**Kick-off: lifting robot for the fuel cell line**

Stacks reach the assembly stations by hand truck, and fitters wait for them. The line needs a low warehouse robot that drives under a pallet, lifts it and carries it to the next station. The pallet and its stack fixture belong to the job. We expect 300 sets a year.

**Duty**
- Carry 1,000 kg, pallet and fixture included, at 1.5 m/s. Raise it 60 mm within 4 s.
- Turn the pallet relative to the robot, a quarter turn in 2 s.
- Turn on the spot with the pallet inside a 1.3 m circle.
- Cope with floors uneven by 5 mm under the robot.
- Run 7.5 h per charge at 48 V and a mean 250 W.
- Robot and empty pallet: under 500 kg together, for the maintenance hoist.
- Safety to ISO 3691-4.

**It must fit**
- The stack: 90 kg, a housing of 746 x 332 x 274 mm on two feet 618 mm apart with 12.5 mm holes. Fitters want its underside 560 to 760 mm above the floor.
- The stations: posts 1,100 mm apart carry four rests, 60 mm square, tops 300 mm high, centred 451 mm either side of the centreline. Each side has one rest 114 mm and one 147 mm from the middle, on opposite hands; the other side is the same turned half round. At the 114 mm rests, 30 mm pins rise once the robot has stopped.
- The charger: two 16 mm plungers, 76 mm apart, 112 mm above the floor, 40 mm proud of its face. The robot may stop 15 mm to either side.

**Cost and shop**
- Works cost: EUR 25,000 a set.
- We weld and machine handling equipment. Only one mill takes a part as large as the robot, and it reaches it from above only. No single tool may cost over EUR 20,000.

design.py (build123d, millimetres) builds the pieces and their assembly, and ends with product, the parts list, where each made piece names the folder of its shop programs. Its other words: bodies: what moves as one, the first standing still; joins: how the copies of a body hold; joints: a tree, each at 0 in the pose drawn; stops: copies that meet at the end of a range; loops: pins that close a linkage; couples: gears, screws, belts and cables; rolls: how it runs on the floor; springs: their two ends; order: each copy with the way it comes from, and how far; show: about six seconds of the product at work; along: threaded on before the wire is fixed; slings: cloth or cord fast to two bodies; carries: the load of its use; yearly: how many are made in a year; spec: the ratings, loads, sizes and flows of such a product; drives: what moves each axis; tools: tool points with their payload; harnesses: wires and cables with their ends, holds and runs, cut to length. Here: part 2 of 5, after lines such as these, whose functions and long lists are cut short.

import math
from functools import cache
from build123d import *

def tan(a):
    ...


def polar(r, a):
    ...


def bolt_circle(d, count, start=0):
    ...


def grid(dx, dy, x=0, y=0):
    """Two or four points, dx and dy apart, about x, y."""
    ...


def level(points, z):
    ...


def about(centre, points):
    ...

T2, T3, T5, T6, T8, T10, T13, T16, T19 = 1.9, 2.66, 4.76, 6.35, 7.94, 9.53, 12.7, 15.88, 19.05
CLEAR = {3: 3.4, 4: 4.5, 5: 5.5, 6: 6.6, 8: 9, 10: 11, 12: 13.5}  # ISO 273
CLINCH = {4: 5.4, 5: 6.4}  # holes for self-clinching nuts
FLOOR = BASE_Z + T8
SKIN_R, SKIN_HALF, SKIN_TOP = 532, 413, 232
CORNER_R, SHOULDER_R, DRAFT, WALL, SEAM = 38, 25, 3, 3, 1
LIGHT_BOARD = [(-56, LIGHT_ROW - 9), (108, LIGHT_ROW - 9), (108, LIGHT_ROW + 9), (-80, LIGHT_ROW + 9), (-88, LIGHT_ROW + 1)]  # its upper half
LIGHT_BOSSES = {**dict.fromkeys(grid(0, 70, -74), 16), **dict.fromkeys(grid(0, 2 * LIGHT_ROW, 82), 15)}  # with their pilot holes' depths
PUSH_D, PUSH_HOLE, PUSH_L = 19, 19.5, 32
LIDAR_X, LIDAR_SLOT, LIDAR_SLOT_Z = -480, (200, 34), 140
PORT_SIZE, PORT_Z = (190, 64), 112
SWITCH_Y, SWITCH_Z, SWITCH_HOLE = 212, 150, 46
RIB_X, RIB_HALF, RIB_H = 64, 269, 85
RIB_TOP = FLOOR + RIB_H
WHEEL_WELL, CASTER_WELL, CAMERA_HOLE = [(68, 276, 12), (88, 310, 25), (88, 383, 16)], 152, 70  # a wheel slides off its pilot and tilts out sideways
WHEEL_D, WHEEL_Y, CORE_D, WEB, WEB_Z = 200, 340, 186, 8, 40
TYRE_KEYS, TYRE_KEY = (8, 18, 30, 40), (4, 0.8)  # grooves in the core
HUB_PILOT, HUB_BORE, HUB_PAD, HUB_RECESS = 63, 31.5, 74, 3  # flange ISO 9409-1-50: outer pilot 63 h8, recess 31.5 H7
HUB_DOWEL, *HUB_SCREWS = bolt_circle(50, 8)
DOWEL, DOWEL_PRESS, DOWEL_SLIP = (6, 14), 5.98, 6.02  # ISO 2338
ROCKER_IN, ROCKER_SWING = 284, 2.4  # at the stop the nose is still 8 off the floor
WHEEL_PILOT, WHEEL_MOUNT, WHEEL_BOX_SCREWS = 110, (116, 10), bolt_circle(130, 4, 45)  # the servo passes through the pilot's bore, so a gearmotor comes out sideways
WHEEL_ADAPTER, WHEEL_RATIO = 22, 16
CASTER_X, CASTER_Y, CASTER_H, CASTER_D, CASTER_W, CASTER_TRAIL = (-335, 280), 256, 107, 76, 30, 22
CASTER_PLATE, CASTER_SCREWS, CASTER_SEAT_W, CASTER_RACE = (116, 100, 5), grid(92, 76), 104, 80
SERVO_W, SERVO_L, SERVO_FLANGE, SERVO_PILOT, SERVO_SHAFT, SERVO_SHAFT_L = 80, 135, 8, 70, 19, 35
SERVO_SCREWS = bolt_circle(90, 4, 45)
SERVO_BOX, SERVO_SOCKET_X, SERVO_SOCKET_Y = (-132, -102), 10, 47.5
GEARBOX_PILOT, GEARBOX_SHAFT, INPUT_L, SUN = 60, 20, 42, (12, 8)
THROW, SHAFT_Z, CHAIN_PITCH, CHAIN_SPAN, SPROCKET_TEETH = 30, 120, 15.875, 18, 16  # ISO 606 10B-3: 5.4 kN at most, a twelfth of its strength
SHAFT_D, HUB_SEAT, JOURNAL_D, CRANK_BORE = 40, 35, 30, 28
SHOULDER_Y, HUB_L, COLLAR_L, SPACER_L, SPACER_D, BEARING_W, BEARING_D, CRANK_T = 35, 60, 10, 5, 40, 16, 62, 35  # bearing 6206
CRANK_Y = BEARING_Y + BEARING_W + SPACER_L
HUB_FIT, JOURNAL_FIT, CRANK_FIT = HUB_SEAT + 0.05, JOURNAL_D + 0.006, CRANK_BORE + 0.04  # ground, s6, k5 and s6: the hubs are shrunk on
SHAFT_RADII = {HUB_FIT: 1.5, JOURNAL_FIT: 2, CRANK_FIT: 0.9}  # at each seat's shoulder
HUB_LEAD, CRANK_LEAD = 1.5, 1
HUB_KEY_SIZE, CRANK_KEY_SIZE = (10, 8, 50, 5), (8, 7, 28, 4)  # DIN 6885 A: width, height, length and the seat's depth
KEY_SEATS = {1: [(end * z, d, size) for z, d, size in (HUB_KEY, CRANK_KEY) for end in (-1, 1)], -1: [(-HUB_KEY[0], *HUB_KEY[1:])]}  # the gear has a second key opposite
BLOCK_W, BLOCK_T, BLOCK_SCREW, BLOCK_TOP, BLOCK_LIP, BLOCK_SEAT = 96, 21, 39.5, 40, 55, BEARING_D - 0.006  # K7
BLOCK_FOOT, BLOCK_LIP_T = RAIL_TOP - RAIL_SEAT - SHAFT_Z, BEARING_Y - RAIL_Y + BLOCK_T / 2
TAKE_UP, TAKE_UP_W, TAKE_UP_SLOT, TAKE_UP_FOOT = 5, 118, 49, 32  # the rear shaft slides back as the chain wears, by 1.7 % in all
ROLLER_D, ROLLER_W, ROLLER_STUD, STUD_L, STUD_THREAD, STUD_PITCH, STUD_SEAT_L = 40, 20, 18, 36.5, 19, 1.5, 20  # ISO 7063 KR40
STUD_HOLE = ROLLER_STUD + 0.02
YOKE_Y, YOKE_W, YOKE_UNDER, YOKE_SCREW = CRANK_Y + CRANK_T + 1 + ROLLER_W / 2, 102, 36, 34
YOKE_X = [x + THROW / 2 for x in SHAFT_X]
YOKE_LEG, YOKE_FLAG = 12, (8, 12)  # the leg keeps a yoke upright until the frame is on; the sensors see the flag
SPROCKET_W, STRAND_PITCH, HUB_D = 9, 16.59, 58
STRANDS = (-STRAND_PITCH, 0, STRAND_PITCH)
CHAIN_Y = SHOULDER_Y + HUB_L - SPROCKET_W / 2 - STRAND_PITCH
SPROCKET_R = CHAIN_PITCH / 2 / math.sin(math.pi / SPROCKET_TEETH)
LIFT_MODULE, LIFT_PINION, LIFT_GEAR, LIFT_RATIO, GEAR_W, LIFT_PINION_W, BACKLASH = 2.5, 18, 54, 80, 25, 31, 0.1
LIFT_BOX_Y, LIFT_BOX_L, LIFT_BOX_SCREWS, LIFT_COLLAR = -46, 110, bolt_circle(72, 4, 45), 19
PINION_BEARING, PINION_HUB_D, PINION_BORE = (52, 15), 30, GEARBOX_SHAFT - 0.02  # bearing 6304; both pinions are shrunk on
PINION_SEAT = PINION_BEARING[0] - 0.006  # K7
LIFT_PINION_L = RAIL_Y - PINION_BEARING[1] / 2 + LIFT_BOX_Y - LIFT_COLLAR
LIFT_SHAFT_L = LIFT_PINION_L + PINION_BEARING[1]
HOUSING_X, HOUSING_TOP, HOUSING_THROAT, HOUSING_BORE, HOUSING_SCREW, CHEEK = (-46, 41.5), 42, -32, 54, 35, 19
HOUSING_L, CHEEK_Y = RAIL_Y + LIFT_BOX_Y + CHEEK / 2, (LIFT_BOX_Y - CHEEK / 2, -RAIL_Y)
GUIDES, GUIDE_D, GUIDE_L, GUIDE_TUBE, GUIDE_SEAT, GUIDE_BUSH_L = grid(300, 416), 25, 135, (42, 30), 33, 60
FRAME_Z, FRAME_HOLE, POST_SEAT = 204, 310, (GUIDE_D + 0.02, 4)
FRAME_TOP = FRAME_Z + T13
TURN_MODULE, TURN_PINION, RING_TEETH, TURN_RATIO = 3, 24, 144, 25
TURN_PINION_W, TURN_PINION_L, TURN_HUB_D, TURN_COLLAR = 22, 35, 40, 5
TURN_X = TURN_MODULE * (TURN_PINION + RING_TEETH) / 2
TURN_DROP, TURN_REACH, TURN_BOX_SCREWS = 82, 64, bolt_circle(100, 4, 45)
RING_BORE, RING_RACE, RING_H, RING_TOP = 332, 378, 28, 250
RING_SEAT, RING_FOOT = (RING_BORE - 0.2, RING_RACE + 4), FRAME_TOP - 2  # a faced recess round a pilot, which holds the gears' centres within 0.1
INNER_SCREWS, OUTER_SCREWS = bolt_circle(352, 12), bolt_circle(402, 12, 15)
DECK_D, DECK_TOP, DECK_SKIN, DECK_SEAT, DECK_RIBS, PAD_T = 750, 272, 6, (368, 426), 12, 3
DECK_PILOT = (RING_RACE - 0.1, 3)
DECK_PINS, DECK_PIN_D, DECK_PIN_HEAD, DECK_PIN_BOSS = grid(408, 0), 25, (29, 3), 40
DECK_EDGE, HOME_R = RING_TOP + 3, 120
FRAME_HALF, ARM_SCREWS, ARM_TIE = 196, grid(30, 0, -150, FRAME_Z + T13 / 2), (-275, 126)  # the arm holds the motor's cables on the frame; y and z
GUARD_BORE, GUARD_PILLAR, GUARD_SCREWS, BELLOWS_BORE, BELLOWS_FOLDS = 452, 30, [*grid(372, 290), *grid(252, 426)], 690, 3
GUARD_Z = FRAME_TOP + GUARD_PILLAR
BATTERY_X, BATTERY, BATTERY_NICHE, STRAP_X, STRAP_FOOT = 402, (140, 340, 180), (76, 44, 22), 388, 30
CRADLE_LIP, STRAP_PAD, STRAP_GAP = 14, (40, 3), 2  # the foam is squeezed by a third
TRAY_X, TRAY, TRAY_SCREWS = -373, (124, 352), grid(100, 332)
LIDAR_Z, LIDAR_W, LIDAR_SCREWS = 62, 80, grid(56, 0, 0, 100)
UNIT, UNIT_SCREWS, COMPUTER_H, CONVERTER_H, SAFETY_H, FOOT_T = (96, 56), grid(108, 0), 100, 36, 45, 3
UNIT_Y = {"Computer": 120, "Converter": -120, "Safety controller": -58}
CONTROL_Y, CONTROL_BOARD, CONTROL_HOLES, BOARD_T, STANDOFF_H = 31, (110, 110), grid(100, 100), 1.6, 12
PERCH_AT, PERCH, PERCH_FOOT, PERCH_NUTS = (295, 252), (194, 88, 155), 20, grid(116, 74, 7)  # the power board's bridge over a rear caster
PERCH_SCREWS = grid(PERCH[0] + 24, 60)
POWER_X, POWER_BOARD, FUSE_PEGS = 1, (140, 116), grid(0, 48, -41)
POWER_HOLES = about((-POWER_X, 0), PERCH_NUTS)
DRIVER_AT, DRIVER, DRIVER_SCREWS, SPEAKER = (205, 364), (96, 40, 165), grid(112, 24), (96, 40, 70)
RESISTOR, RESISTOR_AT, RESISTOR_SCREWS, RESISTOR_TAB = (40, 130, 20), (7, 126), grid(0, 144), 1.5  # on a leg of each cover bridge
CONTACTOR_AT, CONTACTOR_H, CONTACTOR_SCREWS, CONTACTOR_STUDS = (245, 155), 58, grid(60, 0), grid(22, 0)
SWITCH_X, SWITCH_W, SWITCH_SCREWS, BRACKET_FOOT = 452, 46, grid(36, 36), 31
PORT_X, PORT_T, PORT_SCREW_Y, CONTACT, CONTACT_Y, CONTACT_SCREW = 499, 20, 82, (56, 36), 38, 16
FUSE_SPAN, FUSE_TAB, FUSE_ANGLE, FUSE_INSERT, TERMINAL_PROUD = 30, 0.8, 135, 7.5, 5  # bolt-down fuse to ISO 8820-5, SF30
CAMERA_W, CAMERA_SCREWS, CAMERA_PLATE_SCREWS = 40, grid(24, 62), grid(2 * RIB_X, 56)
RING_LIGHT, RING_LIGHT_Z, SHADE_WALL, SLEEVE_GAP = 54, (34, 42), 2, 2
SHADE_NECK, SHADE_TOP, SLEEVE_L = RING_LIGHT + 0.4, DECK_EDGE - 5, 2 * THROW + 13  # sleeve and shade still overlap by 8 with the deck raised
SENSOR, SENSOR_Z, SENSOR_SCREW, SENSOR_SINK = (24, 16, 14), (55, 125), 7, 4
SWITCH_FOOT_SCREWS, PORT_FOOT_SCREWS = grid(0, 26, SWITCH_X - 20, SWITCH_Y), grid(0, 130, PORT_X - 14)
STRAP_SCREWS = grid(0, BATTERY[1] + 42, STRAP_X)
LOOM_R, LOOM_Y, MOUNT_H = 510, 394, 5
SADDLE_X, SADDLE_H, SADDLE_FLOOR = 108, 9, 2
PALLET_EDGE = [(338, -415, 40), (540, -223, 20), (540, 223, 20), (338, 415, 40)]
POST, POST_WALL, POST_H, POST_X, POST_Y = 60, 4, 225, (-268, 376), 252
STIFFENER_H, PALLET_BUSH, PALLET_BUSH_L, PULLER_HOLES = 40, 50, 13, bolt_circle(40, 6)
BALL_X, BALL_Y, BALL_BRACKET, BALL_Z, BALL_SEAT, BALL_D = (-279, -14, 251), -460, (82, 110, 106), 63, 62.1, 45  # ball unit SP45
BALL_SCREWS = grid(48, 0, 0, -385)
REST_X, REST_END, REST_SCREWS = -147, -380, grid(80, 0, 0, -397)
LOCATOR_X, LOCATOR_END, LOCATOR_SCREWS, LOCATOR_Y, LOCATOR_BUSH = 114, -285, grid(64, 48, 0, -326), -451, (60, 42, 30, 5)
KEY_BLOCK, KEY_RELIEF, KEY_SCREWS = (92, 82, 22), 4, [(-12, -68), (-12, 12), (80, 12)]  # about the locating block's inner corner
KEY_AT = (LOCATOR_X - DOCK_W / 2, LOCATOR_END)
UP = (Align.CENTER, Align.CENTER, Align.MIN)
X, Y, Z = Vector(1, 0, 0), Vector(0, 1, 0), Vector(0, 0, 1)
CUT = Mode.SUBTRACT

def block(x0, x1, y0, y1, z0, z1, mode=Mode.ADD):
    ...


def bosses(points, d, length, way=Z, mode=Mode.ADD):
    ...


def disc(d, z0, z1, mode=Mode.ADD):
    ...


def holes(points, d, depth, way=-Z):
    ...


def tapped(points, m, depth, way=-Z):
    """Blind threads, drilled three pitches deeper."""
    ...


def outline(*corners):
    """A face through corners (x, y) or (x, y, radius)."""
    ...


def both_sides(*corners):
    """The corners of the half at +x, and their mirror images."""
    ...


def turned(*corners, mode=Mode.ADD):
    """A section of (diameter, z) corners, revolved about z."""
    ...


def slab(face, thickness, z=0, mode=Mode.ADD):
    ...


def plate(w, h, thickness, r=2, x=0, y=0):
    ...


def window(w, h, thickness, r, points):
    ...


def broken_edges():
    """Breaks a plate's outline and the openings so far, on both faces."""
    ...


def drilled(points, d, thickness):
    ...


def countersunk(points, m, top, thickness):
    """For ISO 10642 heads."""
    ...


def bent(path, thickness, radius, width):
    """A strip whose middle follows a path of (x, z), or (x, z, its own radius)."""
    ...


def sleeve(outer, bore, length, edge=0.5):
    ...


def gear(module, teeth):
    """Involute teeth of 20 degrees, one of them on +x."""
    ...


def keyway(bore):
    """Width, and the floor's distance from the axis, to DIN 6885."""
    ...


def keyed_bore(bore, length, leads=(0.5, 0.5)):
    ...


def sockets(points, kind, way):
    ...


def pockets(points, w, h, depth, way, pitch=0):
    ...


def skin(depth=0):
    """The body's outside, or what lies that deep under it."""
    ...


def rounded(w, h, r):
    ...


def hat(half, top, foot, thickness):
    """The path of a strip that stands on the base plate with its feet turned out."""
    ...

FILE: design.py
def hub_inside(stock=0):
    """The cast inside of the wheel's core, from the flange's pad to the rim."""
    return [(HUB_PAD, WEB_Z - HUB_RECESS), (HUB_PAD + 4, WEB_Z + 2, 3), (CORE_D - 16, WEB_Z + 2, 5), (CORE_D - 13 + stock / 14, -stock)]


def core_rim():
    """The face that the tyre is keyed and bonded to."""
    w, floor = TYRE_KEY[0], CORE_D - 2 * TYRE_KEY[1]
    return [(CORE_D, 0), *[(d, z + end * w / 2) for z in TYRE_KEYS for d, end in ((CORE_D, -1), (floor, -1), (floor, 1), (CORE_D, 1))], (CORE_D, WEB_Z + WEB)]


def make_wheel_core():
    wide = WEB_Z + WEB
    with BuildPart() as p:
        turned((HUB_BORE, WEB_Z), (HUB_PILOT, WEB_Z), (HUB_PILOT, WEB_Z - HUB_RECESS), *hub_inside(), *core_rim(), (HUB_BORE, wide))
        holes(level(HUB_SCREWS, wide), CLEAR[6], WEB)
        holes(level([HUB_DOWEL], wide), DOWEL_SLIP, WEB)
        holes(level(bolt_circle(112, 6, 30), wide), 25, WEB)
    return p.part


def make_tyre():
    with BuildPart() as p:
        turned(*core_rim(), (WHEEL_D, WEB_Z + WEB, 3), (WHEEL_D, 0, 3))
    return p.part


def make_caster_plate():
    under = CASTER_H - CASTER_PLATE[2]
    with BuildPart() as p:
        slab(rounded(*CASTER_PLATE[:2], 8), CASTER_PLATE[2], under)
        disc(CASTER_RACE, under - 7, under)
        disc(30, under - 7, under, CUT)
        holes(level(CASTER_SCREWS, CASTER_H), CLEAR[10], CASTER_PLATE[2])
    return p.part


def make_caster_fork():
    race = CASTER_H - CASTER_PLATE[2] - 7
    with BuildPart() as p:
        disc(CASTER_RACE, race - 6, race)
        disc(29.9, race, race + 6)
        extrude(Plane.XZ * outline((-30, race - 3), (CASTER_TRAIL - 12, 20, 10), (CASTER_TRAIL + 18, 20, 10), (36, race - 3)), 6.9, both=True)
        holes([(CASTER_TRAIL, 7, CASTER_D / 2)], 12, 14, -Y)
    return p.part


def make_caster_wheels():
    half = [(11.9, 7), (CASTER_D, 7, 3), (CASTER_D, 7 + CASTER_W, 3), (54, 7 + CASTER_W), (52, 4 + CASTER_W), (0, 4 + CASTER_W)]
    with BuildPart() as p:
        turned(*half, *[(c[0], -c[1], *c[2:]) for c in reversed(half)])
    return p.part


# ---------------------------------------------------------------- motors and reducers
def make_servo_stator():
    with BuildPart() as p:
        slab(rounded(SERVO_W, SERVO_W, 6), SERVO_L, -SERVO_L)
        for x, y in SERVO_SCREWS:
            slab(Pos(1.2 * x, 1.2 * y) * rounded(26, 26, 6.5), SERVO_L - SERVO_FLANGE, -SERVO_L, CUT)
        holes(level(SERVO_SCREWS, 0), CLEAR[6], SERVO_FLANGE)
        disc(SERVO_PILOT - 0.04, 0, 3)
        block(-21, 21, SERVO_W / 2, 56, *SERVO_BOX)
        for z, way in zip(SERVO_BOX, (Z, -Z)):
            sockets([(-SERVO_SOCKET_X, SERVO_SOCKET_Y, z)], "Mega-Fit 2x2", way)
            sockets([(SERVO_SOCKET_X, SERVO_SOCKET_Y, z)], "Micro-Fit 2x3", way)
        disc(SERVO_SHAFT + 0.1, -126, 3, CUT)
        disc(45, -72, -16, CUT)
        disc(57, -94, -88, CUT)
        disc(37, -122, -118, CUT)
    return p.part


def make_servo_rotor():
    with BuildPart() as p:
        disc(SERVO_SHAFT, -125, SERVO_SHAFT_L)
        block(0, SERVO_SHAFT / 2 + 2.5, -3, 3, 10, SERVO_SHAFT_L - 2)  # key
        disc(44, -71.9, -16.1)  # magnets
        disc(56, -93.5, -88.5)  # brake disc
        disc(36, -121, -119)  # encoder disc
    return p.part


def motor_seat(face):
    """A reducer's input side; the plane's z points into it."""
    holes([face.origin], SERVO_PILOT, 4, face.z_dir)
    holes([face.origin], 34.1, INPUT_L + 0.1, face.z_dir)
    holes([face.origin], SUN[0] + 1, INPUT_L + SUN[1] + 2, face.z_dir)
    holes([face.from_local_coords(s) for s in SERVO_SCREWS], 6, 14, face.z_dir)


def make_reducer_input():
    with BuildPart() as p:
        disc(34, 8, INPUT_L)
        disc(SUN[0], INPUT_L, INPUT_L + SUN[1])
        block(0, keyway(SERVO_SHAFT)[1], -3, 3, 8, SERVO_SHAFT_L + 1, CUT)
        disc(SERVO_SHAFT, 8, SERVO_SHAFT_L + 1, CUT)
    return p.part


WHEEL_FLANGE = WHEEL_Y - (WEB_Z + WEB) / 2 + WEB_Z - ROCKER_IN
WHEEL_MOTOR_FACE, LIFT_MOTOR_FACE = Plane.XY.offset(-WHEEL_ADAPTER), Plane.XY.offset(-LIFT_BOX_L)
TURN_CROWN = 2 * (TURN_REACH - INPUT_L - SUN[1]) - 0.8
TURN_MOTOR_FACE = Plane((0, -TURN_REACH, -TURN_DROP), x_dir=-Z, z_dir=Y)


def make_wheel_reducer():
    """Its square flange lies on the rocker's outer face."""
    (side, thick), pilot = WHEEL_MOUNT, WHEEL_PILOT - 0.04
    with BuildPart() as p:
        slab(rounded(SERVO_W, SERVO_W, 6), WHEEL_ADAPTER + T16, -WHEEL_ADAPTER)
        turned((0, 8), (pilot - 2, 8), (pilot, 9), (pilot, T16), (86, T16), (86, WHEEL_FLANGE - 8), (0, WHEEL_FLANGE - 8))
        slab(rounded(side, side, 12), thick, T16)
        motor_seat(WHEEL_MOTOR_FACE)
        disc(HUB_PILOT + 0.1, INPUT_L + 1 - WHEEL_ADAPTER, WHEEL_FLANGE, CUT)
        holes(level(WHEEL_BOX_SCREWS, T16 + thick), CLEAR[8], thick)
    return p.part


def make_wheel_reducer_output():
    with BuildPart() as p:
        disc(HUB_PILOT - 0.02, INPUT_L + 1 - WHEEL_ADAPTER, WHEEL_FLANGE)
        chamfer(p.edges().sort_by(Axis.Z)[-1], 0.5)
        holes([(0, 0, WHEEL_FLANGE)], HUB_BORE, 6)
        holes(level([HUB_DOWEL], WHEEL_FLANGE), DOWEL[0], DOWEL[1] / 2)
        holes(level(HUB_SCREWS, WHEEL_FLANGE), 6, 14)
        holes([WHEEL_MOTOR_FACE.origin], SUN[0] + 0.4, INPUT_L + SUN[1] + 0.5, Z)
    return p.part


def make_lift_reducer():
    with BuildPart() as p:
        slab(rounded(SERVO_W, SERVO_W, 6), 26, -LIFT_BOX_L)
        disc(84, 26 - LIFT_BOX_L, 0)
        disc(GEARBOX_PILOT - 0.04, 0, 4)
        motor_seat(LIFT_MOTOR_FACE)
        disc(25.1, INPUT_L + 1 - LIFT_BOX_L, 4, CUT)
        holes(level(LIFT_BOX_SCREWS, 0), 6, 14)
    return p.part


def output_shaft(root, collar, keyed, length):
    disc(25, root, collar)
    disc(GEARBOX_SHAFT, collar, collar + length - 0.5)
    block(0, GEARBOX_SHAFT / 2 + 2.5, -3, 3, collar + 1, collar + keyed - 2)
    holes([(0, 0, collar + length - 0.5)], 6, 16)


def make_lift_reducer_output():
    with BuildPart() as p:
        output_shaft(INPUT_L + 1 - LIFT_BOX_L, LIFT_COLLAR, LIFT_PINION_L, LIFT_SHAFT_L)
        holes([LIFT_MOTOR_FACE.origin], SUN[0] + 0.4, INPUT_L + SUN[1] + 0.5, Z)
    return p.part


def make_turn_reducer():
    with BuildPart() as p:
        slab(rounded(88, 88, 6), 14, -14)
        disc(78, -TURN_DROP, -14)
        extrude(TURN_MOTOR_FACE * rounded(SERVO_W, SERVO_W, 6), TURN_REACH + SERVO_W / 2)
        disc(GEARBOX_PILOT - 0.04, 0, 4)
        motor_seat(TURN_MOTOR_FACE)
        disc(25.1, -TURN_DROP, 4, CUT)
        disc(TURN_CROWN + 0.2, -TURN_DROP - 10, -TURN_DROP + 10, CUT)
        holes(level(TURN_BOX_SCREWS, 0), 6, 14)
    return p.part


def make_turn_reducer_output():
    with BuildPart() as p:
        output_shaft(-TURN_DROP, TURN_COLLAR, TURN_PINION_L, TURN_PINION_L)
        disc(TURN_CROWN, -TURN_DROP - 10, -TURN_DROP + 9.9)
    return p.part


# ---------------------------------------------------------------- lift
def make_lift_housing():
    """One piece holds the reducer's face and pilot, on z = 0, square and in line with the pinion's outer bearing."""
    (front, back), cheeks = HOUSING_X, [LIFT_BOX_Y - y for y in CHEEK_Y]
    with BuildPart() as p:
        slab(outline((front, BLOCK_FOOT), (back, BLOCK_FOOT), (back, HOUSING_TOP), (front, HOUSING_TOP, 2)), HOUSING_L)
        block(HOUSING_THROAT, back, BLOCK_FOOT, HOUSING_TOP, CHEEK, HOUSING_L - CHEEK, CUT)
        turned((0, 0), (GEARBOX_PILOT + 1, 0), (GEARBOX_PILOT, 0.5), (GEARBOX_PILOT, 5), (HOUSING_BORE, 5), (HOUSING_BORE, CHEEK), (0, CHEEK), mode=CUT)
        turned((0, CHEEK), (PINION_SEAT, CHEEK), (PINION_SEAT, HOUSING_L - 0.5), (PINION_SEAT + 1, HOUSING_L), (0, HOUSING_L), mode=CUT)
        drilled(LIFT_BOX_SCREWS, CLEAR[6], HOUSING_L)  # the key reaches the screws through the outer cheek
        holes([(x, BLOCK_FOOT, z) for x in (-HOUSING_SCREW, HOUSING_SCREW) for z in cheeks], CLEAR[8], HOUSING_TOP - BLOCK_FOOT, Y)
        holes([(0, BLOCK_FOOT, z) for z in cheeks], DOWEL_SLIP, DOWEL[1] / 2 + 2, Y)
    return p.part


SHAFT_END = CRANK_Y + CRANK_T
SHAFT_STEPS = [(SHAFT_D, SHOULDER_Y), (HUB_FIT, SHOULDER_Y, SHAFT_RADII[HUB_FIT]), (HUB_FIT, SHOULDER_Y + HUB_L - 1), (HUB_FIT - 0.6, SHOULDER_Y + HUB_L),
               (JOURNAL_FIT, SHOULDER_Y + HUB_L, SHAFT_RADII[JOURNAL_FIT]), (JOURNAL_FIT, CRANK_Y), (CRANK_FIT, CRANK_Y, SHAFT_RADII[CRANK_FIT]),
               (CRANK_FIT, SHAFT_END - 1), (CRANK_FIT - 1, SHAFT_END)]


def make_crankshaft():
    half = [*SHAFT_STEPS, (0, SHAFT_END)]
    with BuildPart() as p:
        turned(*half, *[(d, -z, *radius) for d, z, *radius in reversed(half)])
        for side, seats in KEY_SEATS.items():
            for z, d, (width, height, length, depth) in seats:
                with BuildSketch(Plane.YZ.offset(side * (d / 2 - depth))):
                    with Locations((0, z)):
                        SlotOverall(length, width, rotation=90)
                extrude(amount=side * height, mode=CUT)
    return p.part


def make_hub_key():
    width, height, length, _ = HUB_KEY_SIZE
    with BuildPart() as p:
        with BuildSketch(Plane.YZ):
            SlotOverall(length, width, rotation=90)
        extrude(amount=height)
    return p.part


def make_crank_key():
    width, height, length, _ = CRANK_KEY_SIZE
    with BuildPart() as p:
        with BuildSketch(Plane.YZ):
            SlotOverall(length, width, rotation=90)
        extrude(amount=height)
    return p.part


def make_crank():
    with BuildPart() as p:
        slab(outline((26, -25, 22), (26, 25, 22), (-THROW - 17, 17, 15), (-THROW - 17, -17, 15)), CRANK_T)
        keyed_bore(CRANK_BORE, CRANK_T, (CRANK_LEAD, CRANK_LEAD))
        drilled([(-THROW, 0)], ROLLER_STUD, CRANK_T)  # M18 x 1.5
        holes([(-THROW, 0, CRANK_T)], STUD_HOLE, STUD_SEAT_L)
    return p.part


def make_follower_stud():
    with BuildPart() as p:
        turned((0, -STUD_L), (ROLLER_STUD, -STUD_L), (ROLLER_STUD, 0), (30, 0), (30, 2), (22, 2), (22, ROLLER_W), (30, ROLLER_W), (30, ROLLER_W + 1.5), (0, ROLLER_W + 1.5))
        hexagon(8, ROLLER_W - 4, ROLLER_W + 2, CUT)
    return p.part


def make_follower_roller():
    with BuildPart() as p:
        turned((30.4, 1), (ROLLER_D, 1), (ROLLER_D, ROLLER_W + 1), (30.4, ROLLER_W + 1), (30.4, ROLLER_W - 0.05), (22.05, ROLLER_W - 0.05), (22.05, 2.05), (30.4, 2.05))
    return p.part


def bearing_seat():
    turned((0, 0), (BLOCK_LIP, 0), (BLOCK_LIP, BLOCK_LIP_T), (BLOCK_SEAT, BLOCK_LIP_T), (BLOCK_SEAT, BLOCK_T - 0.5), (BLOCK_SEAT + 1, BLOCK_T), (0, BLOCK_T), mode=CUT)


def make_bearing_block():
    with BuildPart() as p:
        slab(outline(*both_sides((BLOCK_W / 2, BLOCK_FOOT), (BLOCK_W / 2, BLOCK_TOP, 2))), BLOCK_T)
        bearing_seat()
        holes([(x, BLOCK_FOOT, BLOCK_T / 2) for x in (-BLOCK_SCREW, BLOCK_SCREW)], CLEAR[8], BLOCK_TOP - BLOCK_FOOT, Y)
    return p.part


def make_takeup_block():
    half, ledge = TAKE_UP_W / 2, BLOCK_FOOT + TAKE_UP_FOOT
    with BuildPart() as p:
        slab(outline(*both_sides((half, BLOCK_FOOT), (half, ledge, 1), (32, ledge, 4.5), (38, 0, 30), (38, BLOCK_TOP, 8))), BLOCK_T)
        bearing_seat()
        with BuildSketch(Plane.XZ.offset(-BLOCK_FOOT)):
            with Locations(*grid(2 * TAKE_UP_SLOT, 0, 0, BLOCK_T / 2)):
                SlotCenterToCenter(TAKE_UP, CLEAR[8])
        extrude(amount=-TAKE_UP_FOOT, mode=CUT)
    return p.part


def make_bearing_inner():
    with BuildPart() as p:
        sleeve(40.3, JOURNAL_D, BEARING_W, 0.3)
    return p.part


def make_bearing_outer():
    with BuildPart() as p:
        sleeve(BEARING_D, 40.4, BEARING_W, 0.3)
    return p.part


def make_pinion_bearing_inner():
    with BuildPart() as p:
        sleeve(30.3, GEARBOX_SHAFT, PINION_BEARING[1], 0.3)
    return p.part


def make_pinion_bearing_outer():
    with BuildPart() as p:
        sleeve(PINION_BEARING[0], 30.4, PINION_BEARING[1], 0.3)
    return p.part


def make_spacer():
    with BuildPart() as p:
        sleeve(SPACER_D, JOURNAL_D + 0.1, SPACER_L, 0.3)
    return p.part


def make_shoulder_ring():
    """Between a hub and its bearing; the cone clears the journal's radius."""
    bore = JOURNAL_D + 0.1
    with BuildPart() as p:
        turned((HUB_SEAT, 0), (SPACER_D, 0), (SPACER_D, COLLAR_L), (bore, COLLAR_L), (bore, 2.5))
    return p.part


def make_long_spacer():
    bore, outer = HUB_SEAT + 0.15, SHAFT_D + 2
    with BuildPart() as p:
        turned((bore + 2 * HUB_LEAD, 0), (outer, 0), (outer, HUB_L), (bore, HUB_L), (bore, HUB_LEAD))
    return p.part


def make_lift_gear():
    width, reach = keyway(HUB_SEAT)
    with BuildPart() as p:
        slab(gear(LIFT_MODULE, LIFT_GEAR), GEAR_W, HUB_L - GEAR_W)
        disc(HUB_D, 0, HUB_L - GEAR_W)
        keyed_bore(HUB_SEAT, HUB_L, (HUB_LEAD, 0.5))
        block(-reach, 0, -width / 2, width / 2, 0, HUB_L, CUT)
        holes(level(bolt_circle(88, 6, 30), HUB_L), 24, GEAR_W)
    return p.part


def make_lift_pinion():
    with BuildPart() as p:
        slab(gear(LIFT_MODULE, LIFT_PINION), LIFT_PINION_W)
        disc(PINION_HUB_D, LIFT_PINION_W, LIFT_PINION_L)
        keyed_bore(PINION_BORE, LIFT_PINION_L)
    return p.part


def make_sprocket():
    gap = outline((SPROCKET_R + 5, 7.6), (SPROCKET_R - 5.2, 4.2, 4.5), (SPROCKET_R - 5.2, -4.2, 4.5), (SPROCKET_R + 5, -7.6))
    with BuildPart() as p:
        bosses([(0, 0, CHAIN_Y - SHOULDER_Y + z - SPROCKET_W / 2) for z in STRANDS], 2 * SPROCKET_R + 6, SPROCKET_W)
        disc(HUB_D, 0, HUB_L)
        for k in range(SPROCKET_TEETH):
            slab(Rot(0, 0, 360 * k / SPROCKET_TEETH) * gap, HUB_L, mode=CUT)
        keyed_bore(HUB_SEAT, HUB_L, (HUB_LEAD, 0.5))
    return p.part


def make_chain():
    span, step = CHAIN_SPAN * CHAIN_PITCH, 360 / SPROCKET_TEETH
    pins = [(k * CHAIN_PITCH, y) for k in range(1, CHAIN_SPAN) for y in (-SPROCKET_R, SPROCKET_R)]
    for x, y in (polar(SPROCKET_R, 90 + k * step) for k in range(SPROCKET_TEETH // 2 + 1)):
        pins += [(x, y), (span - x, y)]
    with BuildPart() as p:
        with BuildSketch(*[Plane.XY.offset(z + side) for z in STRANDS for side in (4.8, -STRAND_PITCH / 2)]):
            with Locations((span / 2, 0)):
                SlotCenterToCenter(span, 2 * SPROCKET_R + 14)
                SlotCenterToCenter(span, 2 * SPROCKET_R - 14, mode=CUT)
        extrude(amount=STRAND_PITCH / 2 - 4.8)
        bosses([pin for z in STRANDS for pin in level(pins, z - 4.8)], 10.16, 9.6)
    return p.part


YOKE_TOP = FRAME_Z - SHAFT_Z + THROW


def yoke_outline(top):
    half, sole, (reach, high) = YOKE_W / 2, FLOOR + 1 - SHAFT_Z + THROW, YOKE_FLAG
    return outline((-half, top), (-half, -YOKE_UNDER, 3), (half - YOKE_LEG, -YOKE_UNDER, 5), (half - YOKE_LEG, sole, 3), (half, sole, 3), (half, -YOKE_UNDER, 2),
                   (half + reach, -YOKE_UNDER), (half + reach, high - YOKE_UNDER), (half, high - YOKE_UNDER, 2), (half, top))


def make_yoke():
    with BuildPart() as p:
        slab(yoke_outline(YOKE_TOP), T16)
        with BuildSketch():
            with Locations((0, -0.05)):
                SlotCenterToCenter(THROW + 2 * TAKE_UP + 4, ROLLER_D + 0.1)
        extrude(amount=T16, mode=CUT)
        window(66, 40, T16, 14, [(0, 64)])
        tapped([(x, YOKE_TOP, T16 / 2) for x in (-YOKE_SCREW, YOKE_SCREW)], 8, 15, -Y)
        holes([(0, YOKE_TOP, T16 / 2)], DOWEL_PRESS, DOWEL[1] / 2 + 2, -Y)
    return p.part


YOKE_DOWELS = [s for x in YOKE_X for s in grid(0, 2 * YOKE_Y, x)]
YOKE_SCREWS = [s for x in YOKE_X for s in grid(2 * YOKE_SCREW, 2 * YOKE_Y, x)]

def make_lift_frame():
    side = [(TURN_X + 46, 46, 10), (215, 60, 30), (FRAME_HALF, 120, 30), (FRAME_HALF, 190, 20), (165, 232, 20), (125, 226, 20), (70, FRAME_HALF, 40),
            (-70, FRAME_HALF, 40), (-125, 226, 20), (-165, 232, 20), (-FRAME_HALF, 190, 20)]
    with BuildPart() as p:
        slab(outline(*side, *[(x, -y, r) for x, y, r in reversed(side)]), T13)
        drilled([(0, 0)], FRAME_HOLE, T13)
        plate(64, 28, T13, 12, -HOME_R - 18)
        drilled([(-HOME_R, 0)], 12, T13)  # M12 x 1
        drilled([(TURN_X, 0)], GEARBOX_PILOT, T13)
        drilled(about((TURN_X, 0), TURN_BOX_SCREWS), CLEAR[6], T13)
        drilled(INNER_SCREWS, 8, T13)
        drilled(GUARD_SCREWS, 4, T13)
        drilled(GUIDES, CLEAR[10], T13)
        holes(level(GUIDES, 0), *POST_SEAT, Z)
        drilled(YOKE_DOWELS, DOWEL_SLIP, T13)
        turned(*[(d, RING_FOOT - FRAME_Z) for d in RING_SEAT], *[(d, T13) for d in reversed(RING_SEAT)], mode=CUT)
        countersunk(YOKE_SCREWS, 8, T13, T13)
        tapped([(FRAME_HALF, y, z - FRAME_Z) for y, z in ARM_SCREWS], 4, 9, -X)
    return p.part


def make_cable_arm():
    (y, z), root = ARM_TIE, ARM_SCREWS[1][0] + 8
    with BuildPart() as p:
        slab(outline((root, FRAME_TOP, 3), (-215, FRAME_TOP, 15), (y + 16, z + 5, 6), (y - 14, z + 5, 3), (y - 14, z - 5, 3), (y + 34, z - 5, 6), (-198, FRAME_Z - 12, 10), (root, FRAME_Z - 2, 3)), T3)
        window(6, 4, T3, 1, grid(0, 11, y, z))  # notches for the tie
        drilled(ARM_SCREWS, CLEAR[4], T3)
    return p.part


def make_guide_post():
    with BuildPart() as p:
        disc(GUIDE_D, -GUIDE_L, 0)
        chamfer(p.edges().filter_by(GeomType.CIRCLE), 1)
        tapped([(0, 0, 0)], 10, 24)
    return p.part


def make_guide_bush():
    with BuildPart() as p:
        sleeve(GUIDE_SEAT + 0.04, GUIDE_D + 0.1, GUIDE_BUSH_L)
    return p.part


# ---------------------------------------------------------------- turntable
def make_turn_pinion():
    with BuildPart() as p:
        slab(gear(TURN_MODULE, TURN_PINION), TURN_PINION_W, TURN_PINION_L - TURN_PINION_W)
        disc(TURN_HUB_D, 0, TURN_PINION_L - TURN_PINION_W)
        keyed_bore(PINION_BORE, TURN_PINION_L)
    return p.part


RACE_Z = (FRAME_TOP + RING_TOP) / 2


def make_slewing_inner():
    with BuildPart() as p:
        turned((RING_BORE, RING_FOOT + 0.5), (RING_BORE + 1, RING_FOOT), (RING_RACE - 1, RING_FOOT), (RING_RACE - 1, RACE_Z - 4), (RING_RACE + 7, RACE_Z), (RING_RACE - 1, RACE_Z + 4),
               (RING_RACE - 1, RING_FOOT + RING_H), (RING_BORE, RING_FOOT + RING_H))
        with Locations(*level(INNER_SCREWS, RING_FOOT + RING_H)):
            CounterBoreHole(CLEAR[8] / 2, 7.25, 9, RING_H)
    return p.part


def make_slewing_gear():
    with BuildPart() as p:
        slab(gear(TURN_MODULE, RING_TEETH), RING_H, RING_TOP - RING_H)
        turned((0, FRAME_TOP), (RING_RACE, FRAME_TOP), (RING_RACE, RACE_Z - 3.6), (RING_RACE + 7.2, RACE_Z), (RING_RACE, RACE_Z + 3.6), (RING_RACE, RING_TOP), (0, RING_TOP), mode=CUT)
        holes(level(OUTER_SCREWS, RING_TOP), 8, 18)
    return p.part


def deck_casting(stock=0):
    """Skin, skirt, ring seat, hub and ribs, drafted from the top face."""
    under, (inner, outer), edge, foot = DECK_TOP - DECK_SKIN, DECK_SEAT, DECK_EDGE, RING_TOP - DECK_PILOT[1]
    turned((CAMERA_HOLE, DECK_TOP), (DECK_D, DECK_TOP), (DECK_D - 2, edge), (DECK_D - 12, edge), (DECK_D - 14, under, 3), (outer + 2, under, 3), (outer, foot),
           (inner, foot), (inner - 2, under, 3), (CAMERA_HOLE + 14, under, 3), (CAMERA_HOLE + 12, edge), (CAMERA_HOLE + 2, edge))
    rib = Plane.YZ.offset(CAMERA_HOLE / 2 + 3) * outline(*both_sides((2.5, edge + 1), (3.2, under + 0.2, 4), (8, under + 0.2), (8, under + 1)))
    for k in range(DECK_RIBS):
        extrude(Rot(0, 0, 360 * k / DECK_RIBS) * rib, (DECK_D - CAMERA_HOLE) / 2 - 6)
    with Locations((-HOME_R, 0, RING_TOP - stock)):
        Cone(7, 8, under + 1 - RING_TOP + stock, align=UP)
    with Locations(*level(DECK_PINS, foot)):
        Cone(DECK_PIN_BOSS / 2, DECK_PIN_BOSS / 2 + 1, under + 1 - foot, align=UP)


def make_deck():
    with BuildPart() as p:
        deck_casting()
        countersunk(OUTER_SCREWS, 8, DECK_TOP, DECK_TOP - RING_TOP)
        turned(*[(d, RING_TOP) for d in (DECK_PILOT[0], GUARD_BORE)], *[(d, RING_TOP - DECK_PILOT[1]) for d in (GUARD_BORE, DECK_PILOT[0])], mode=CUT)
        holes(level(DECK_PINS, DECK_TOP), DECK_PIN_D, DECK_TOP - RING_TOP)
        holes(level(DECK_PINS, RING_TOP), DECK_PIN_HEAD[0] + 0.5, DECK_PIN_HEAD[1], Z)
        tapped([(-HOME_R, 0, RING_TOP)], 6, 12, Z)
    return p.part


def make_deck_pad():
    with BuildPart() as p:
        disc(DECK_D - 10, 0, PAD_T)
        disc(RING_BORE - 40, 0, PAD_T, CUT)
        drilled(OUTER_SCREWS, 20, PAD_T)
        drilled(DECK_PINS, DECK_PIN_D + 3, PAD_T)
    return p.part


def make_deck_pin():
    """Pressed in from below; the slewing ring shuts its head in."""
    shank, d, (head, high), foot = DECK_PIN_D + 0.05, DECK_PIN_D - 0.4, DECK_PIN_HEAD, RING_TOP - DECK_TOP
    with BuildPart() as p:
        turned((0, foot + 0.2), (head, foot + 0.2), (head, foot + high), (shank, foot + high), (shank, -1), (d, 0), (d, 11), (d - 14, 20), (0, 20))  # finds a bush that is 10 off
    return p.part


def make_guard_ring():
    with BuildPart() as p:
        disc(DECK_D, 0, T3)
        drilled([(0, 0)], GUARD_BORE, T3)
        drilled([(TURN_X, 0)], 34, T3)
        drilled(GUARD_SCREWS, CLEAR[4], T3)
    return p.part


def make_bellows():
    """Folded up between a flat cuff at each end."""
    hem, cuff, high, count = 14, 1.5, GUARD_Z - SKIN_TOP, 2 * BELLOWS_FOLDS
    folds = [((DECK_D, BELLOWS_BORE + hem)[k % 2], cuff + (high - 2 * cuff) * k / count) for k in range(count + 1)]
    with BuildPart() as p:
        turned((BELLOWS_BORE, cuff), (BELLOWS_BORE, 0), (DECK_D, 0), *folds, (DECK_D, high), (BELLOWS_BORE, high), (BELLOWS_BORE, high - cuff),
               *[(d - hem, z) for d, z in reversed(folds)])
    return p.part


# The sealed cameras look through no pane, which would mirror their lights: matt shades close the body round them, and they are wiped from outside
def make_floor_shade():
    top, neck = (RIB_H - z for z in RING_LIGHT_Z)
    mouth, walls = CAMERA_HOLE + 1, 2 * SHADE_WALL
    with BuildPart() as p:
        turned((mouth, 0), (mouth + 18, 0), (mouth + 18, SHADE_WALL), (mouth + walls, SHADE_WALL), (SHADE_NECK + walls, neck), (SHADE_NECK + walls, top - 1),
               (SHADE_NECK + 1.6, top - 1), (SHADE_NECK, top - 2), (SHADE_NECK, neck), (mouth, SHADE_WALL))
    return p.part


def make_top_shade():
    """Its ledge lies on the ring light's rim."""
    (foot, ledge), top, walls = RING_LIGHT_Z, SHADE_TOP - RIB_TOP - T3, 2 * SHADE_WALL
    with BuildPart() as p:
        turned((SHADE_NECK, foot), (SHADE_NECK + walls, foot), (SHADE_NECK + walls, ledge), (CAMERA_HOLE + walls, ledge + 16), (CAMERA_HOLE + walls, top), (CAMERA_HOLE, top),
               (CAMERA_HOLE, ledge + 17), (RING_LIGHT - 2, ledge + 1), (RING_LIGHT - 2, ledge), (SHADE_NECK, ledge))
    return p.part


def make_deck_sleeve():
    """Hangs from the deck's hub, and slides and turns round the top shade."""
    bore = CAMERA_HOLE + 2 * (SHADE_WALL + SLEEVE_GAP)
    with BuildPart() as p:
        turned((CAMERA_HOLE + 2, 0), (bore + 2 * SHADE_WALL, 0), (bore + 2 * SHADE_WALL, -SLEEVE_L), (bore, -SLEEVE_L), (bore, -SHADE_WALL), (CAMERA_HOLE + 2, -SHADE_WALL))
    return p.part


# ---------------------------------------------------------------- electrics
def angle_path(x, top, foot, thickness):
    return [(x + foot, FLOOR + thickness / 2), (x, FLOOR + thickness / 2), (x, top)]


BATTERY_TOP = FLOOR + T2 + BATTERY[2]
TRAY_PATH = angle_path(LIDAR_X + (LIDAR_W + T2) / 2, 112, TRAY[0] + 4, T2)
TRAY_NUTS = [s for y in UNIT_Y.values() for s in about((TRAY_X, y), UNIT_SCREWS)]
SWITCH_PATH = angle_path(SWITCH_X + T5 / 2, SWITCH_Z + 26, -BRACKET_FOOT, T5)
PORT_PATH = angle_path(PORT_X - T3 / 2, PORT_Z + 14, -PERCH_FOOT, T3)
PERCH_PATH = hat(PERCH[0] / 2, PERCH[2], PERCH_FOOT, T3)
STRAP_PATH = hat(BATTERY[1] / 2 + 1.9, BATTERY_TOP + STRAP_GAP + T3, STRAP_FOOT, T3)
CRADLE_HALF = BATTERY[0] / 2 + 1.5
CRADLE_PATH = [(-CRADLE_HALF, FLOOR + CRADLE_LIP), (-CRADLE_HALF, FLOOR + T2 / 2), (CRADLE_HALF, FLOOR + T2 / 2), (CRADLE_HALF, FLOOR + CRADLE_LIP)]


def make_front_tray():
    front = TRAY_PATH[1][0]
    with BuildPart() as p:
        bent(TRAY_PATH, T2, T2, TRAY[1])
        for side in (-1, 1):
            block(front - T2, front + 5, side * LIDAR_W / 2, side * TRAY[1], 0, SKIN_TOP, CUT)
        holes(level(about((TRAY_X, 0), TRAY_SCREWS), FLOOR + T2), CLEAR[5], T2)
        holes(level(about((TRAY_X, CONTROL_Y), CONTROL_HOLES), FLOOR + T2), 4.2, T2)
        holes(level(TRAY_NUTS, FLOOR + T2), CLINCH[4], T2)
        holes([(front - T2, y, z) for y, z in LIDAR_SCREWS], CLEAR[4], 2 * T2, X)
    return p.part


HOOD_X, HOOD_WALL, HOOD_TAB_Z, HOOD_SHUT_OFF = LIDAR_X + LIDAR_W / 2 + T2, 2.5, 92, 4


def hood_room(grow=0):
    """The fan that the lidar sees through, with a degree of draft and round corners at its back."""
    width, height = LIDAR_SLOT
    less = lambda x: 2 * (SKIN_R + x) * tan(1) - 2 * grow
    stations = ((HOOD_X + grow, LIDAR_W + 24), (LIDAR_X - 10 + grow / 2, width), (-SKIN_R, width))
    fan = Solid.make_loft([(Plane.YZ.offset(x) * Pos(0, LIDAR_SLOT_Z) * rounded(w - less(x), height - less(x), 4 + grow)).wire() for x, w in stations], ruled=True)
    return fan.fillet(HOOD_WALL / 2 + grow, fan.edges().group_by(Axis.X)[-1])


def hood_notch():
    """The room for the lidar's body. Its sides and floor lean, as the mould's halves shut on them."""
    half, flare = LIDAR_W / 2 + 0.5, (SKIN_R + HOOD_X) * tan(HOOD_SHUT_OFF)
    ends = [Plane.YZ.offset(x) * outline(*both_sides((half + more, HOOD_TAB_Z - more), (half + more, LIDAR_SLOT_Z))) for x, more in ((HOOD_X, 0), (-SKIN_R, flare))]
    return Solid.make_loft([end.wire() for end in ends], ruled=True)


def make_lidar_hood():
    """Lines the slot in the front cover, and closes it toward the inside."""
    back = HOOD_X + HOOD_WALL
    with BuildPart() as p:
        add(hood_room(HOOD_WALL))
        add(hood_room(), mode=CUT)
        add(skin(WALL + 1.5), mode=Mode.INTERSECT)
        add(hood_notch(), mode=CUT)
        block(HOOD_X, back, -LIDAR_W / 2, LIDAR_W / 2, HOOD_TAB_Z, LIDAR_SLOT_Z)
        holes([(back, y, z) for y, z in LIDAR_SCREWS], CLEAR[4], HOOD_WALL, -X)
    return p.part


def make_battery_tray():
    with BuildPart() as p:
        bent(CRADLE_PATH, T2, T2, BATTERY[1] - 10)
    return p.part


def make_battery_strap():
    with BuildPart() as p:
        bent(STRAP_PATH, T3, T3, STRAP_FOOT)
        holes([(y, 0, FLOOR + T3) for _, y in STRAP_SCREWS], CLEAR[5], T3)
    return p.part


def make_strap_pad():
    with BuildPart() as p:
        plate(STRAP_PAD[0], STRAP_FOOT, STRAP_PAD[1])
    return p.part


def make_switch_bracket():
    with BuildPart() as p:
        bent(SWITCH_PATH, T5, T5, SWITCH_W + 4)
        extrude(Plane.YZ.offset(SWITCH_X) * Pos(0, SWITCH_Z + 24) * rounded(12, 60, 5), T5, mode=CUT)
        holes([(SWITCH_X, y, SWITCH_Z + z) for y, z in SWITCH_SCREWS], CLEAR[4], T5, X)
        holes([(x, y - SWITCH_Y, FLOOR + T5) for x, y in SWITCH_FOOT_SCREWS], CLEAR[5], T5)
    return p.part


def make_port_bracket():
    with BuildPart() as p:
        bent(PORT_PATH, T3, T3, PORT_SIZE[0] - 4)
        extrude(Plane.YZ.offset(PORT_X) * Pos(0, PORT_Z + 10) * rounded(2 * PORT_SCREW_Y - 30, 50, 6), -T3, mode=CUT)
        holes([(PORT_X, y, PORT_Z) for y in (-PORT_SCREW_Y, PORT_SCREW_Y)], CLEAR[5], T3, -X)
        holes(level(PORT_FOOT_SCREWS, FLOOR + T3), CLEAR[5], T3)
    return p.part


def make_board_bridge():
    with BuildPart() as p:
        bent(PERCH_PATH, T3, T3, PERCH[1])
        holes(level(PERCH_NUTS, PERCH[2]), 3, T3)
        holes(level(PERCH_SCREWS, FLOOR + T3), CLEAR[5], T3)
    return p.part


CONTACT_SCREWS = [s for x, _ in grid(2 * CONTACT_Y, 0) for s in grid(2 * CONTACT_SCREW, 0, x)]
CONTACT_SEAT, TERMINAL_D = PORT_T - 6, 10
FUSE_POST, = about((CONTACT_Y, 0), [polar(FUSE_SPAN, FUSE_ANGLE)])


def make_port_body():
    with BuildPart() as p:
        plate(PORT_SIZE[0] - 3, PORT_SIZE[1] - 3, PORT_T, 7)
        for x, _ in grid(2 * CONTACT_Y, 0):
            slab(Pos(x, 0) * rounded(CONTACT[0] + 0.6, CONTACT[1] + 0.6, 6), PORT_T, CONTACT_SEAT, CUT)
        drilled(CONTACT_SCREWS, CLEAR[5], PORT_T)
        drilled(grid(2 * CONTACT_Y, 0), TERMINAL_D + 0.5, PORT_T)
        drilled(grid(2 * PORT_SCREW_Y, 0), 5, PORT_T)
        holes(level([FUSE_POST], 0), FUSE_INSERT, 9, Z)
    return p.part


def make_port_contact():
    with BuildPart() as p:
        plate(*CONTACT, T6, 6)
        drilled([(0, 0), *grid(2 * CONTACT_SCREW, 0)], 5, T6)
    return p.part


def make_camera_plate():
    with BuildPart() as p:
        plate(2 * RIB_X + 14, 76, T3, 5)
        drilled([*CAMERA_PLATE_SCREWS, *CAMERA_SCREWS], CLEAR[4], T3)
    return p.part


def make_control_board():
    with BuildPart() as p:
        Box(*CONTROL_BOARD, BOARD_T, align=UP)
        drilled(CONTROL_HOLES, 3.2, BOARD_T)
    return p.part


def make_power_board():
    with BuildPart() as p:
        Box(*POWER_BOARD, BOARD_T, align=UP)
        drilled(POWER_HOLES, 3.2, BOARD_T)
        drilled(FUSE_PEGS, 2.4, BOARD_T)
    return p.part


LIGHT_BOARD_EDGE = [*LIGHT_BOARD, *[(u, -v) for u, v in reversed(LIGHT_BOARD)]]


def make_light_board():
    with BuildPart() as p:
        slab(outline(*LIGHT_BOARD_EDGE), BOARD_T)
        drilled(LIGHT_BOSSES, 3.2, BOARD_T)
    return p.part


# The mouths of the bought units' sockets, in their own coordinates
BATTERY_SOCKETS = {"main": (-BATTERY[0] / 2, 85, 140), "can": (32, BATTERY[1] / 2, 45), "charge": (BATTERY[0] / 2 - BATTERY_NICHE[2], -62, 152)}
DRIVER_FACE = -DRIVER[1] / 2
DRIVER_SOCKETS = {"power 1": (-30, DRIVER_FACE, 112), "signal 1": (-8, DRIVER_FACE, 112), "power 2": (-30, DRIVER_FACE, 137), "signal 2": (-8, DRIVER_FACE, 137),
                  "supply": (-20, DRIVER_FACE, 156), "resistor": (28, DRIVER_FACE, 156), "bus": (-DRIVER[0] / 2, 10, 125)}
COMPUTER_SOCKETS = {"supply": (-10, -16, COMPUTER_H), "lidar": (-34, -8, COMPUTER_H), "up": (10, -8, COMPUTER_H), "down": (28, -8, COMPUTER_H)}
CONVERTER_SOCKETS = {"in": (30, 0, CONVERTER_H), "out": (-10, 0, CONVERTER_H)}
SAFETY_SOCKETS = {"right": ("Micro-Fit 2x8", (-6, 16, SAFETY_H)), "left": ("Micro-Fit 2x7", (-6, -16, SAFETY_H)), "lidar": ("Micro-Fit 2x3", (-38, 0, SAFETY_H)),
                  "supply": ("Micro-Fit 2x2", (34, 0, SAFETY_H))}
LIDAR_SOCKETS = {"supply": (0, -LIDAR_W / 2, 45), "data": (0, LIDAR_W / 2, 45)}
CAMERA_SOCKET, COIL_SOCKET, SPEAKER_SOCKET, BUTTON_SOCKET = (-CAMERA_W / 2, 0, 26), (0, 26, 20), (-SPEAKER[0] / 2, 0, 50), (0, -15, -34)
SWITCH_STUDS, SWITCH_DEPTH, COIL_ANGLE = grid(0, 22), 36, 40
CAMERA_EARS = CAMERA_SCREWS[::3]


def make_battery():
    with BuildPart() as p:
        Box(*BATTERY, align=UP)
        fillet(p.edges(), 4)
        sockets([BATTERY_SOCKETS["main"]], "SB50", X)
        holes([BATTERY_SOCKETS["can"]], 11.5, 7, -Y)
        bosses([BATTERY_SOCKETS["can"]], 6.5, 7, -Y)  # M8 socket, IEC 61076-2-104
        pockets([BATTERY_SOCKETS["charge"]], *BATTERY_NICHE, X)
        sockets([BATTERY_SOCKETS["charge"]], "SB50", -X)
        pockets(level(grid(0, 220, -46), BATTERY[2]), 30, 90, 18, -Z)  # grips
    return p.part


def bay_case(size):
    Box(*size, align=UP)
    plate(DRIVER_SCREWS[-1][0] * 2 + 12, size[1], FOOT_T, 3)
    drilled(DRIVER_SCREWS, CLEAR[5], FOOT_T)


def make_servo_driver():
    with BuildPart() as p:
        bay_case(DRIVER)
        pockets([(x, DRIVER[1] / 2, 90) for x in range(-32, 41, 8)], 4, 150, 6, -Y)  # fins
        sockets([DRIVER_SOCKETS["power 1"], DRIVER_SOCKETS["power 2"]], "Mega-Fit 2x2", Y)
        sockets([DRIVER_SOCKETS["signal 1"], DRIVER_SOCKETS["signal 2"]], "Micro-Fit 2x3", Y)
        sockets([DRIVER_SOCKETS["supply"]], "XT90", Y)
        sockets([DRIVER_SOCKETS["resistor"]], "XT60", Y)
        sockets([DRIVER_SOCKETS["bus"]], "Micro-Fit 2x4", X)
    return p.part


def make_braking_resistor():
    width, length, height = RESISTOR
    with BuildPart() as p:
        Box(*RESISTOR, align=UP)
        pockets([(x, 0, height) for x in range(-15, 16, 5)], 2, length, 1.5, -Z)  # fins
        plate(width - 10, length + 26, RESISTOR_TAB, 3)
        drilled(RESISTOR_SCREWS, CLEAR[4], RESISTOR_TAB)
    return p.part


def make_speaker():
    with BuildPart() as p:
        bay_case(SPEAKER)
        holes([(0, -SPEAKER[1] / 2, 38)], 52, 3, Y)
        sockets([SPEAKER_SOCKET], "JST XH 2", X)
    return p.part


def tray_case(height):
    Box(*UNIT, height, align=UP)
    plate(UNIT_SCREWS[1][0] * 2 + 12, 30, FOOT_T, 3)
    drilled(UNIT_SCREWS, CLEAR[4], FOOT_T)


def make_computer():
    with BuildPart() as p:
        tray_case(COMPUTER_H)
        pockets([(x, UNIT[1] / 2, 50) for x in range(-40, 41, 8)], 4, 84, 5, -Y)  # fins
        bosses(level(grid(84, 0, 0, 17), COMPUTER_H), 9, 80)  # aerials
        sockets([COMPUTER_SOCKETS["supply"]], "Micro-Fit 2x2", -Z)
        sockets([COMPUTER_SOCKETS["lidar"]], "RJ45", -Z)
        sockets([COMPUTER_SOCKETS["up"], COMPUTER_SOCKETS["down"]], "USB-C", -Z)
    return p.part


def make_converter():
    with BuildPart() as p:
        tray_case(CONVERTER_H)
        sockets([CONVERTER_SOCKETS["in"]], "Micro-Fit 2x1", -Z)
        sockets([CONVERTER_SOCKETS["out"]], "Micro-Fit 2x2", -Z)
    return p.part


def make_safety_controller():
    with BuildPart() as p:
        tray_case(SAFETY_H)
        for kind, mouth in SAFETY_SOCKETS.values():
            sockets([mouth], kind, -Z)
    return p.part


def make_charge_fuse():
    with BuildPart() as p:
        plate(FUSE_SPAN + 11, 12, FUSE_TAB, 3)
        slab(rounded(16, 12, 1), 6, -2.5)
        drilled(grid(FUSE_SPAN, 0), CLEAR[5], FUSE_TAB)
    return p.part


def make_contactor():
    with BuildPart() as p:
        disc(46, 0, CONTACTOR_H)
        plate(CONTACTOR_SCREWS[1][0] * 2 + 14, 24, FOOT_T, 5)
        with Locations(Rot(0, 0, COIL_ANGLE)):
            block(-9, 9, 0, COIL_SOCKET[1], 12, 28)
            sockets([COIL_SOCKET], "JST XH 4", -Y)
        drilled(CONTACTOR_SCREWS, CLEAR[5], FOOT_T)
        bosses(level(CONTACTOR_STUDS, CONTACTOR_H), 5, 10)
    return p.part


def make_main_switch():
    with BuildPart() as p:
        slab(rounded(SWITCH_W, SWITCH_W, 4), SWITCH_DEPTH, -SWITCH_DEPTH)
        bosses(level(SWITCH_STUDS, -SWITCH_DEPTH), 5, 10, -Z)
        holes(level(SWITCH_SCREWS, 0), 4, 8)
        disc(8.1, -20, 0, CUT)
        disc(14.1, -20, -14, CUT)
    return p.part


def make_switch_knob():
    with BuildPart() as p:
        disc(SWITCH_HOLE - 4, 10, 26)
        slab(rounded(10, 38, 4), 8, 26)
        disc(8, -19.9, 10)
        disc(14, -19.9, -14.1)
    return p.part


def make_lidar():
    with BuildPart() as p:
        plate(LIDAR_W, LIDAR_W, 62, 5)
        turned((0, 62), (LIDAR_W - 6, 62), (LIDAR_W - 14, 92, 3), (0, 92))
        holes([(LIDAR_W / 2, y, z - LIDAR_Z) for y, z in LIDAR_SCREWS], 4, 8, -X)
        sockets([LIDAR_SOCKETS["supply"]], "Micro-Fit 2x3", Y)
        sockets([LIDAR_SOCKETS["data"]], "RJ45", -Y)
    return p.part


def make_camera():
    foot, rim = RING_LIGHT_Z
    with BuildPart() as p:
        plate(CAMERA_W, CAMERA_W, foot, 3)
        for x, y in CAMERA_EARS:
            plate(12, 22, 8, 2, x, 0.84 * y)
        drilled(CAMERA_EARS, 4, 8)
        disc(RING_LIGHT, foot, rim)
        disc(26, foot + 3, rim, CUT)
        disc(16, foot, rim + 2)  # lens
        sockets([CAMERA_SOCKET], "USB-C", X)
    return p.part


def make_lift_sensor():
    with BuildPart() as p:
        plate(*SENSOR, 1)
        with Locations(*level(grid(2 * SENSOR_SCREW, 0), SENSOR[2])):
            CounterBoreHole(CLEAR[3] / 2, 3.1, SENSOR_SINK, SENSOR[2])
    return p.part


HOME_TIP, HOME_L = RING_TOP - 8, 44


def make_home_sensor():
    with BuildPart() as p:
        disc(12, -HOME_L, 0)
    return p.part


def make_stop_button():
    with BuildPart() as p:
        turned((0, -16), (22, -16), (22, 0), (30, 0), (30, 3), (42, 3), (42, 8, 2), (24, 11), (0, 11))
    return p.part


def make_stop_contacts():
    with BuildPart() as p:
        disc(30, -18, -WALL - 0.22)
        block(-15, 15, -15, 15, -44, -18)
        disc(22, -17, 0, CUT)
        sockets([BUTTON_SOCKET], "Micro-Fit 2x2", Y)
    return p.part


def make_push_button():
    with BuildPart() as p:
        turned((0, -PUSH_L), (PUSH_D, -PUSH_L), (PUSH_D, 0), (23, 0), (21, 2), (15, 2), (15, 1.2), (0, 1.2))
        sockets([(0, 0, -PUSH_L)], "JST XH 2", Z)
    return p.part


def make_button_nut():
    with BuildPart() as p:
        nut(PUSH_D, 23, 4)
    return p.part


def make_tie_mount():
    with BuildPart() as p:
        plate(19, 19, 1.5)
        block(-3, 3, -5, 5, 1.5, MOUNT_H)
        block(-2, 2, -5, 5, 1.5, MOUNT_H - 1.5, CUT)
    return p.part


def make_tie_saddle():
    with BuildPart() as p:
        plate(22, 15, SADDLE_H, 3)
        block(-4, 4, -8, 8, SADDLE_H - 4, SADDLE_H - 2, CUT)
        disc(9, SADDLE_FLOOR, SADDLE_H, CUT)
        drilled([(0, 0)], CLEAR[4], SADDLE_FLOOR)
    return p.part


# ---------------------------------------------------------------- pallet
def both_edges(x, points):
    """Points of a docking block at x, and of its twin on the far edge."""
    return [(side * (x + u), side * v) for side in (1, -1) for u, v in points]


PALLET_SCREWS = [*[s for x in BALL_X for s in about((x, 0), BALL_SCREWS)], *both_edges(REST_X, REST_SCREWS), *both_edges(LOCATOR_X, LOCATOR_SCREWS), *about(KEY_AT, KEY_SCREWS)]
POSTS = [(POST_X[0], -POST_Y), (POST_X[0], POST_Y), (POST_X[1], -POST_Y), (POST_X[1], -POST / 3), (POST_X[1], POST_Y)]


def make_pallet_plate():
    with BuildPart() as p:
        slab(outline(*both_sides(*PALLET_EDGE)), T16)
        drilled(DECK_PINS, PALLET_BUSH, T16)
        broken_edges()
        drilled(PALLET_SCREWS, 8, T16)
        drilled([*POSTS, (POST_X[0], 0)], 16, T16)  # vents
    return p.part


def make_pallet_bush():
    with BuildPart() as p:
        turned((DECK_PIN_D + 6, 0), (PALLET_BUSH - 1, 0), (PALLET_BUSH - 0.2, 1), (PALLET_BUSH - 0.2, PALLET_BUSH_L), (DECK_PIN_D + 4, PALLET_BUSH_L),
               (DECK_PIN_D, PALLET_BUSH_L - 2), (DECK_PIN_D, 3))
        drilled(PULLER_HOLES, CLEAR[4], PALLET_BUSH_L)
    return p.part


def box_tube(w, h, length):
    plate(w, h, length, 2 * POST_WALL)
    window(w - 2 * POST_WALL, h - 2 * POST_WALL, length, POST_WALL, [(0, 0)])


def make_post():
    with BuildPart() as p:
        box_tube(POST, POST, POST_H)
    return p.part


def make_stiffener():
    with BuildPart() as p:
        box_tube(POST, STIFFENER_H, 2 * POST_Y - POST)
    return p.part
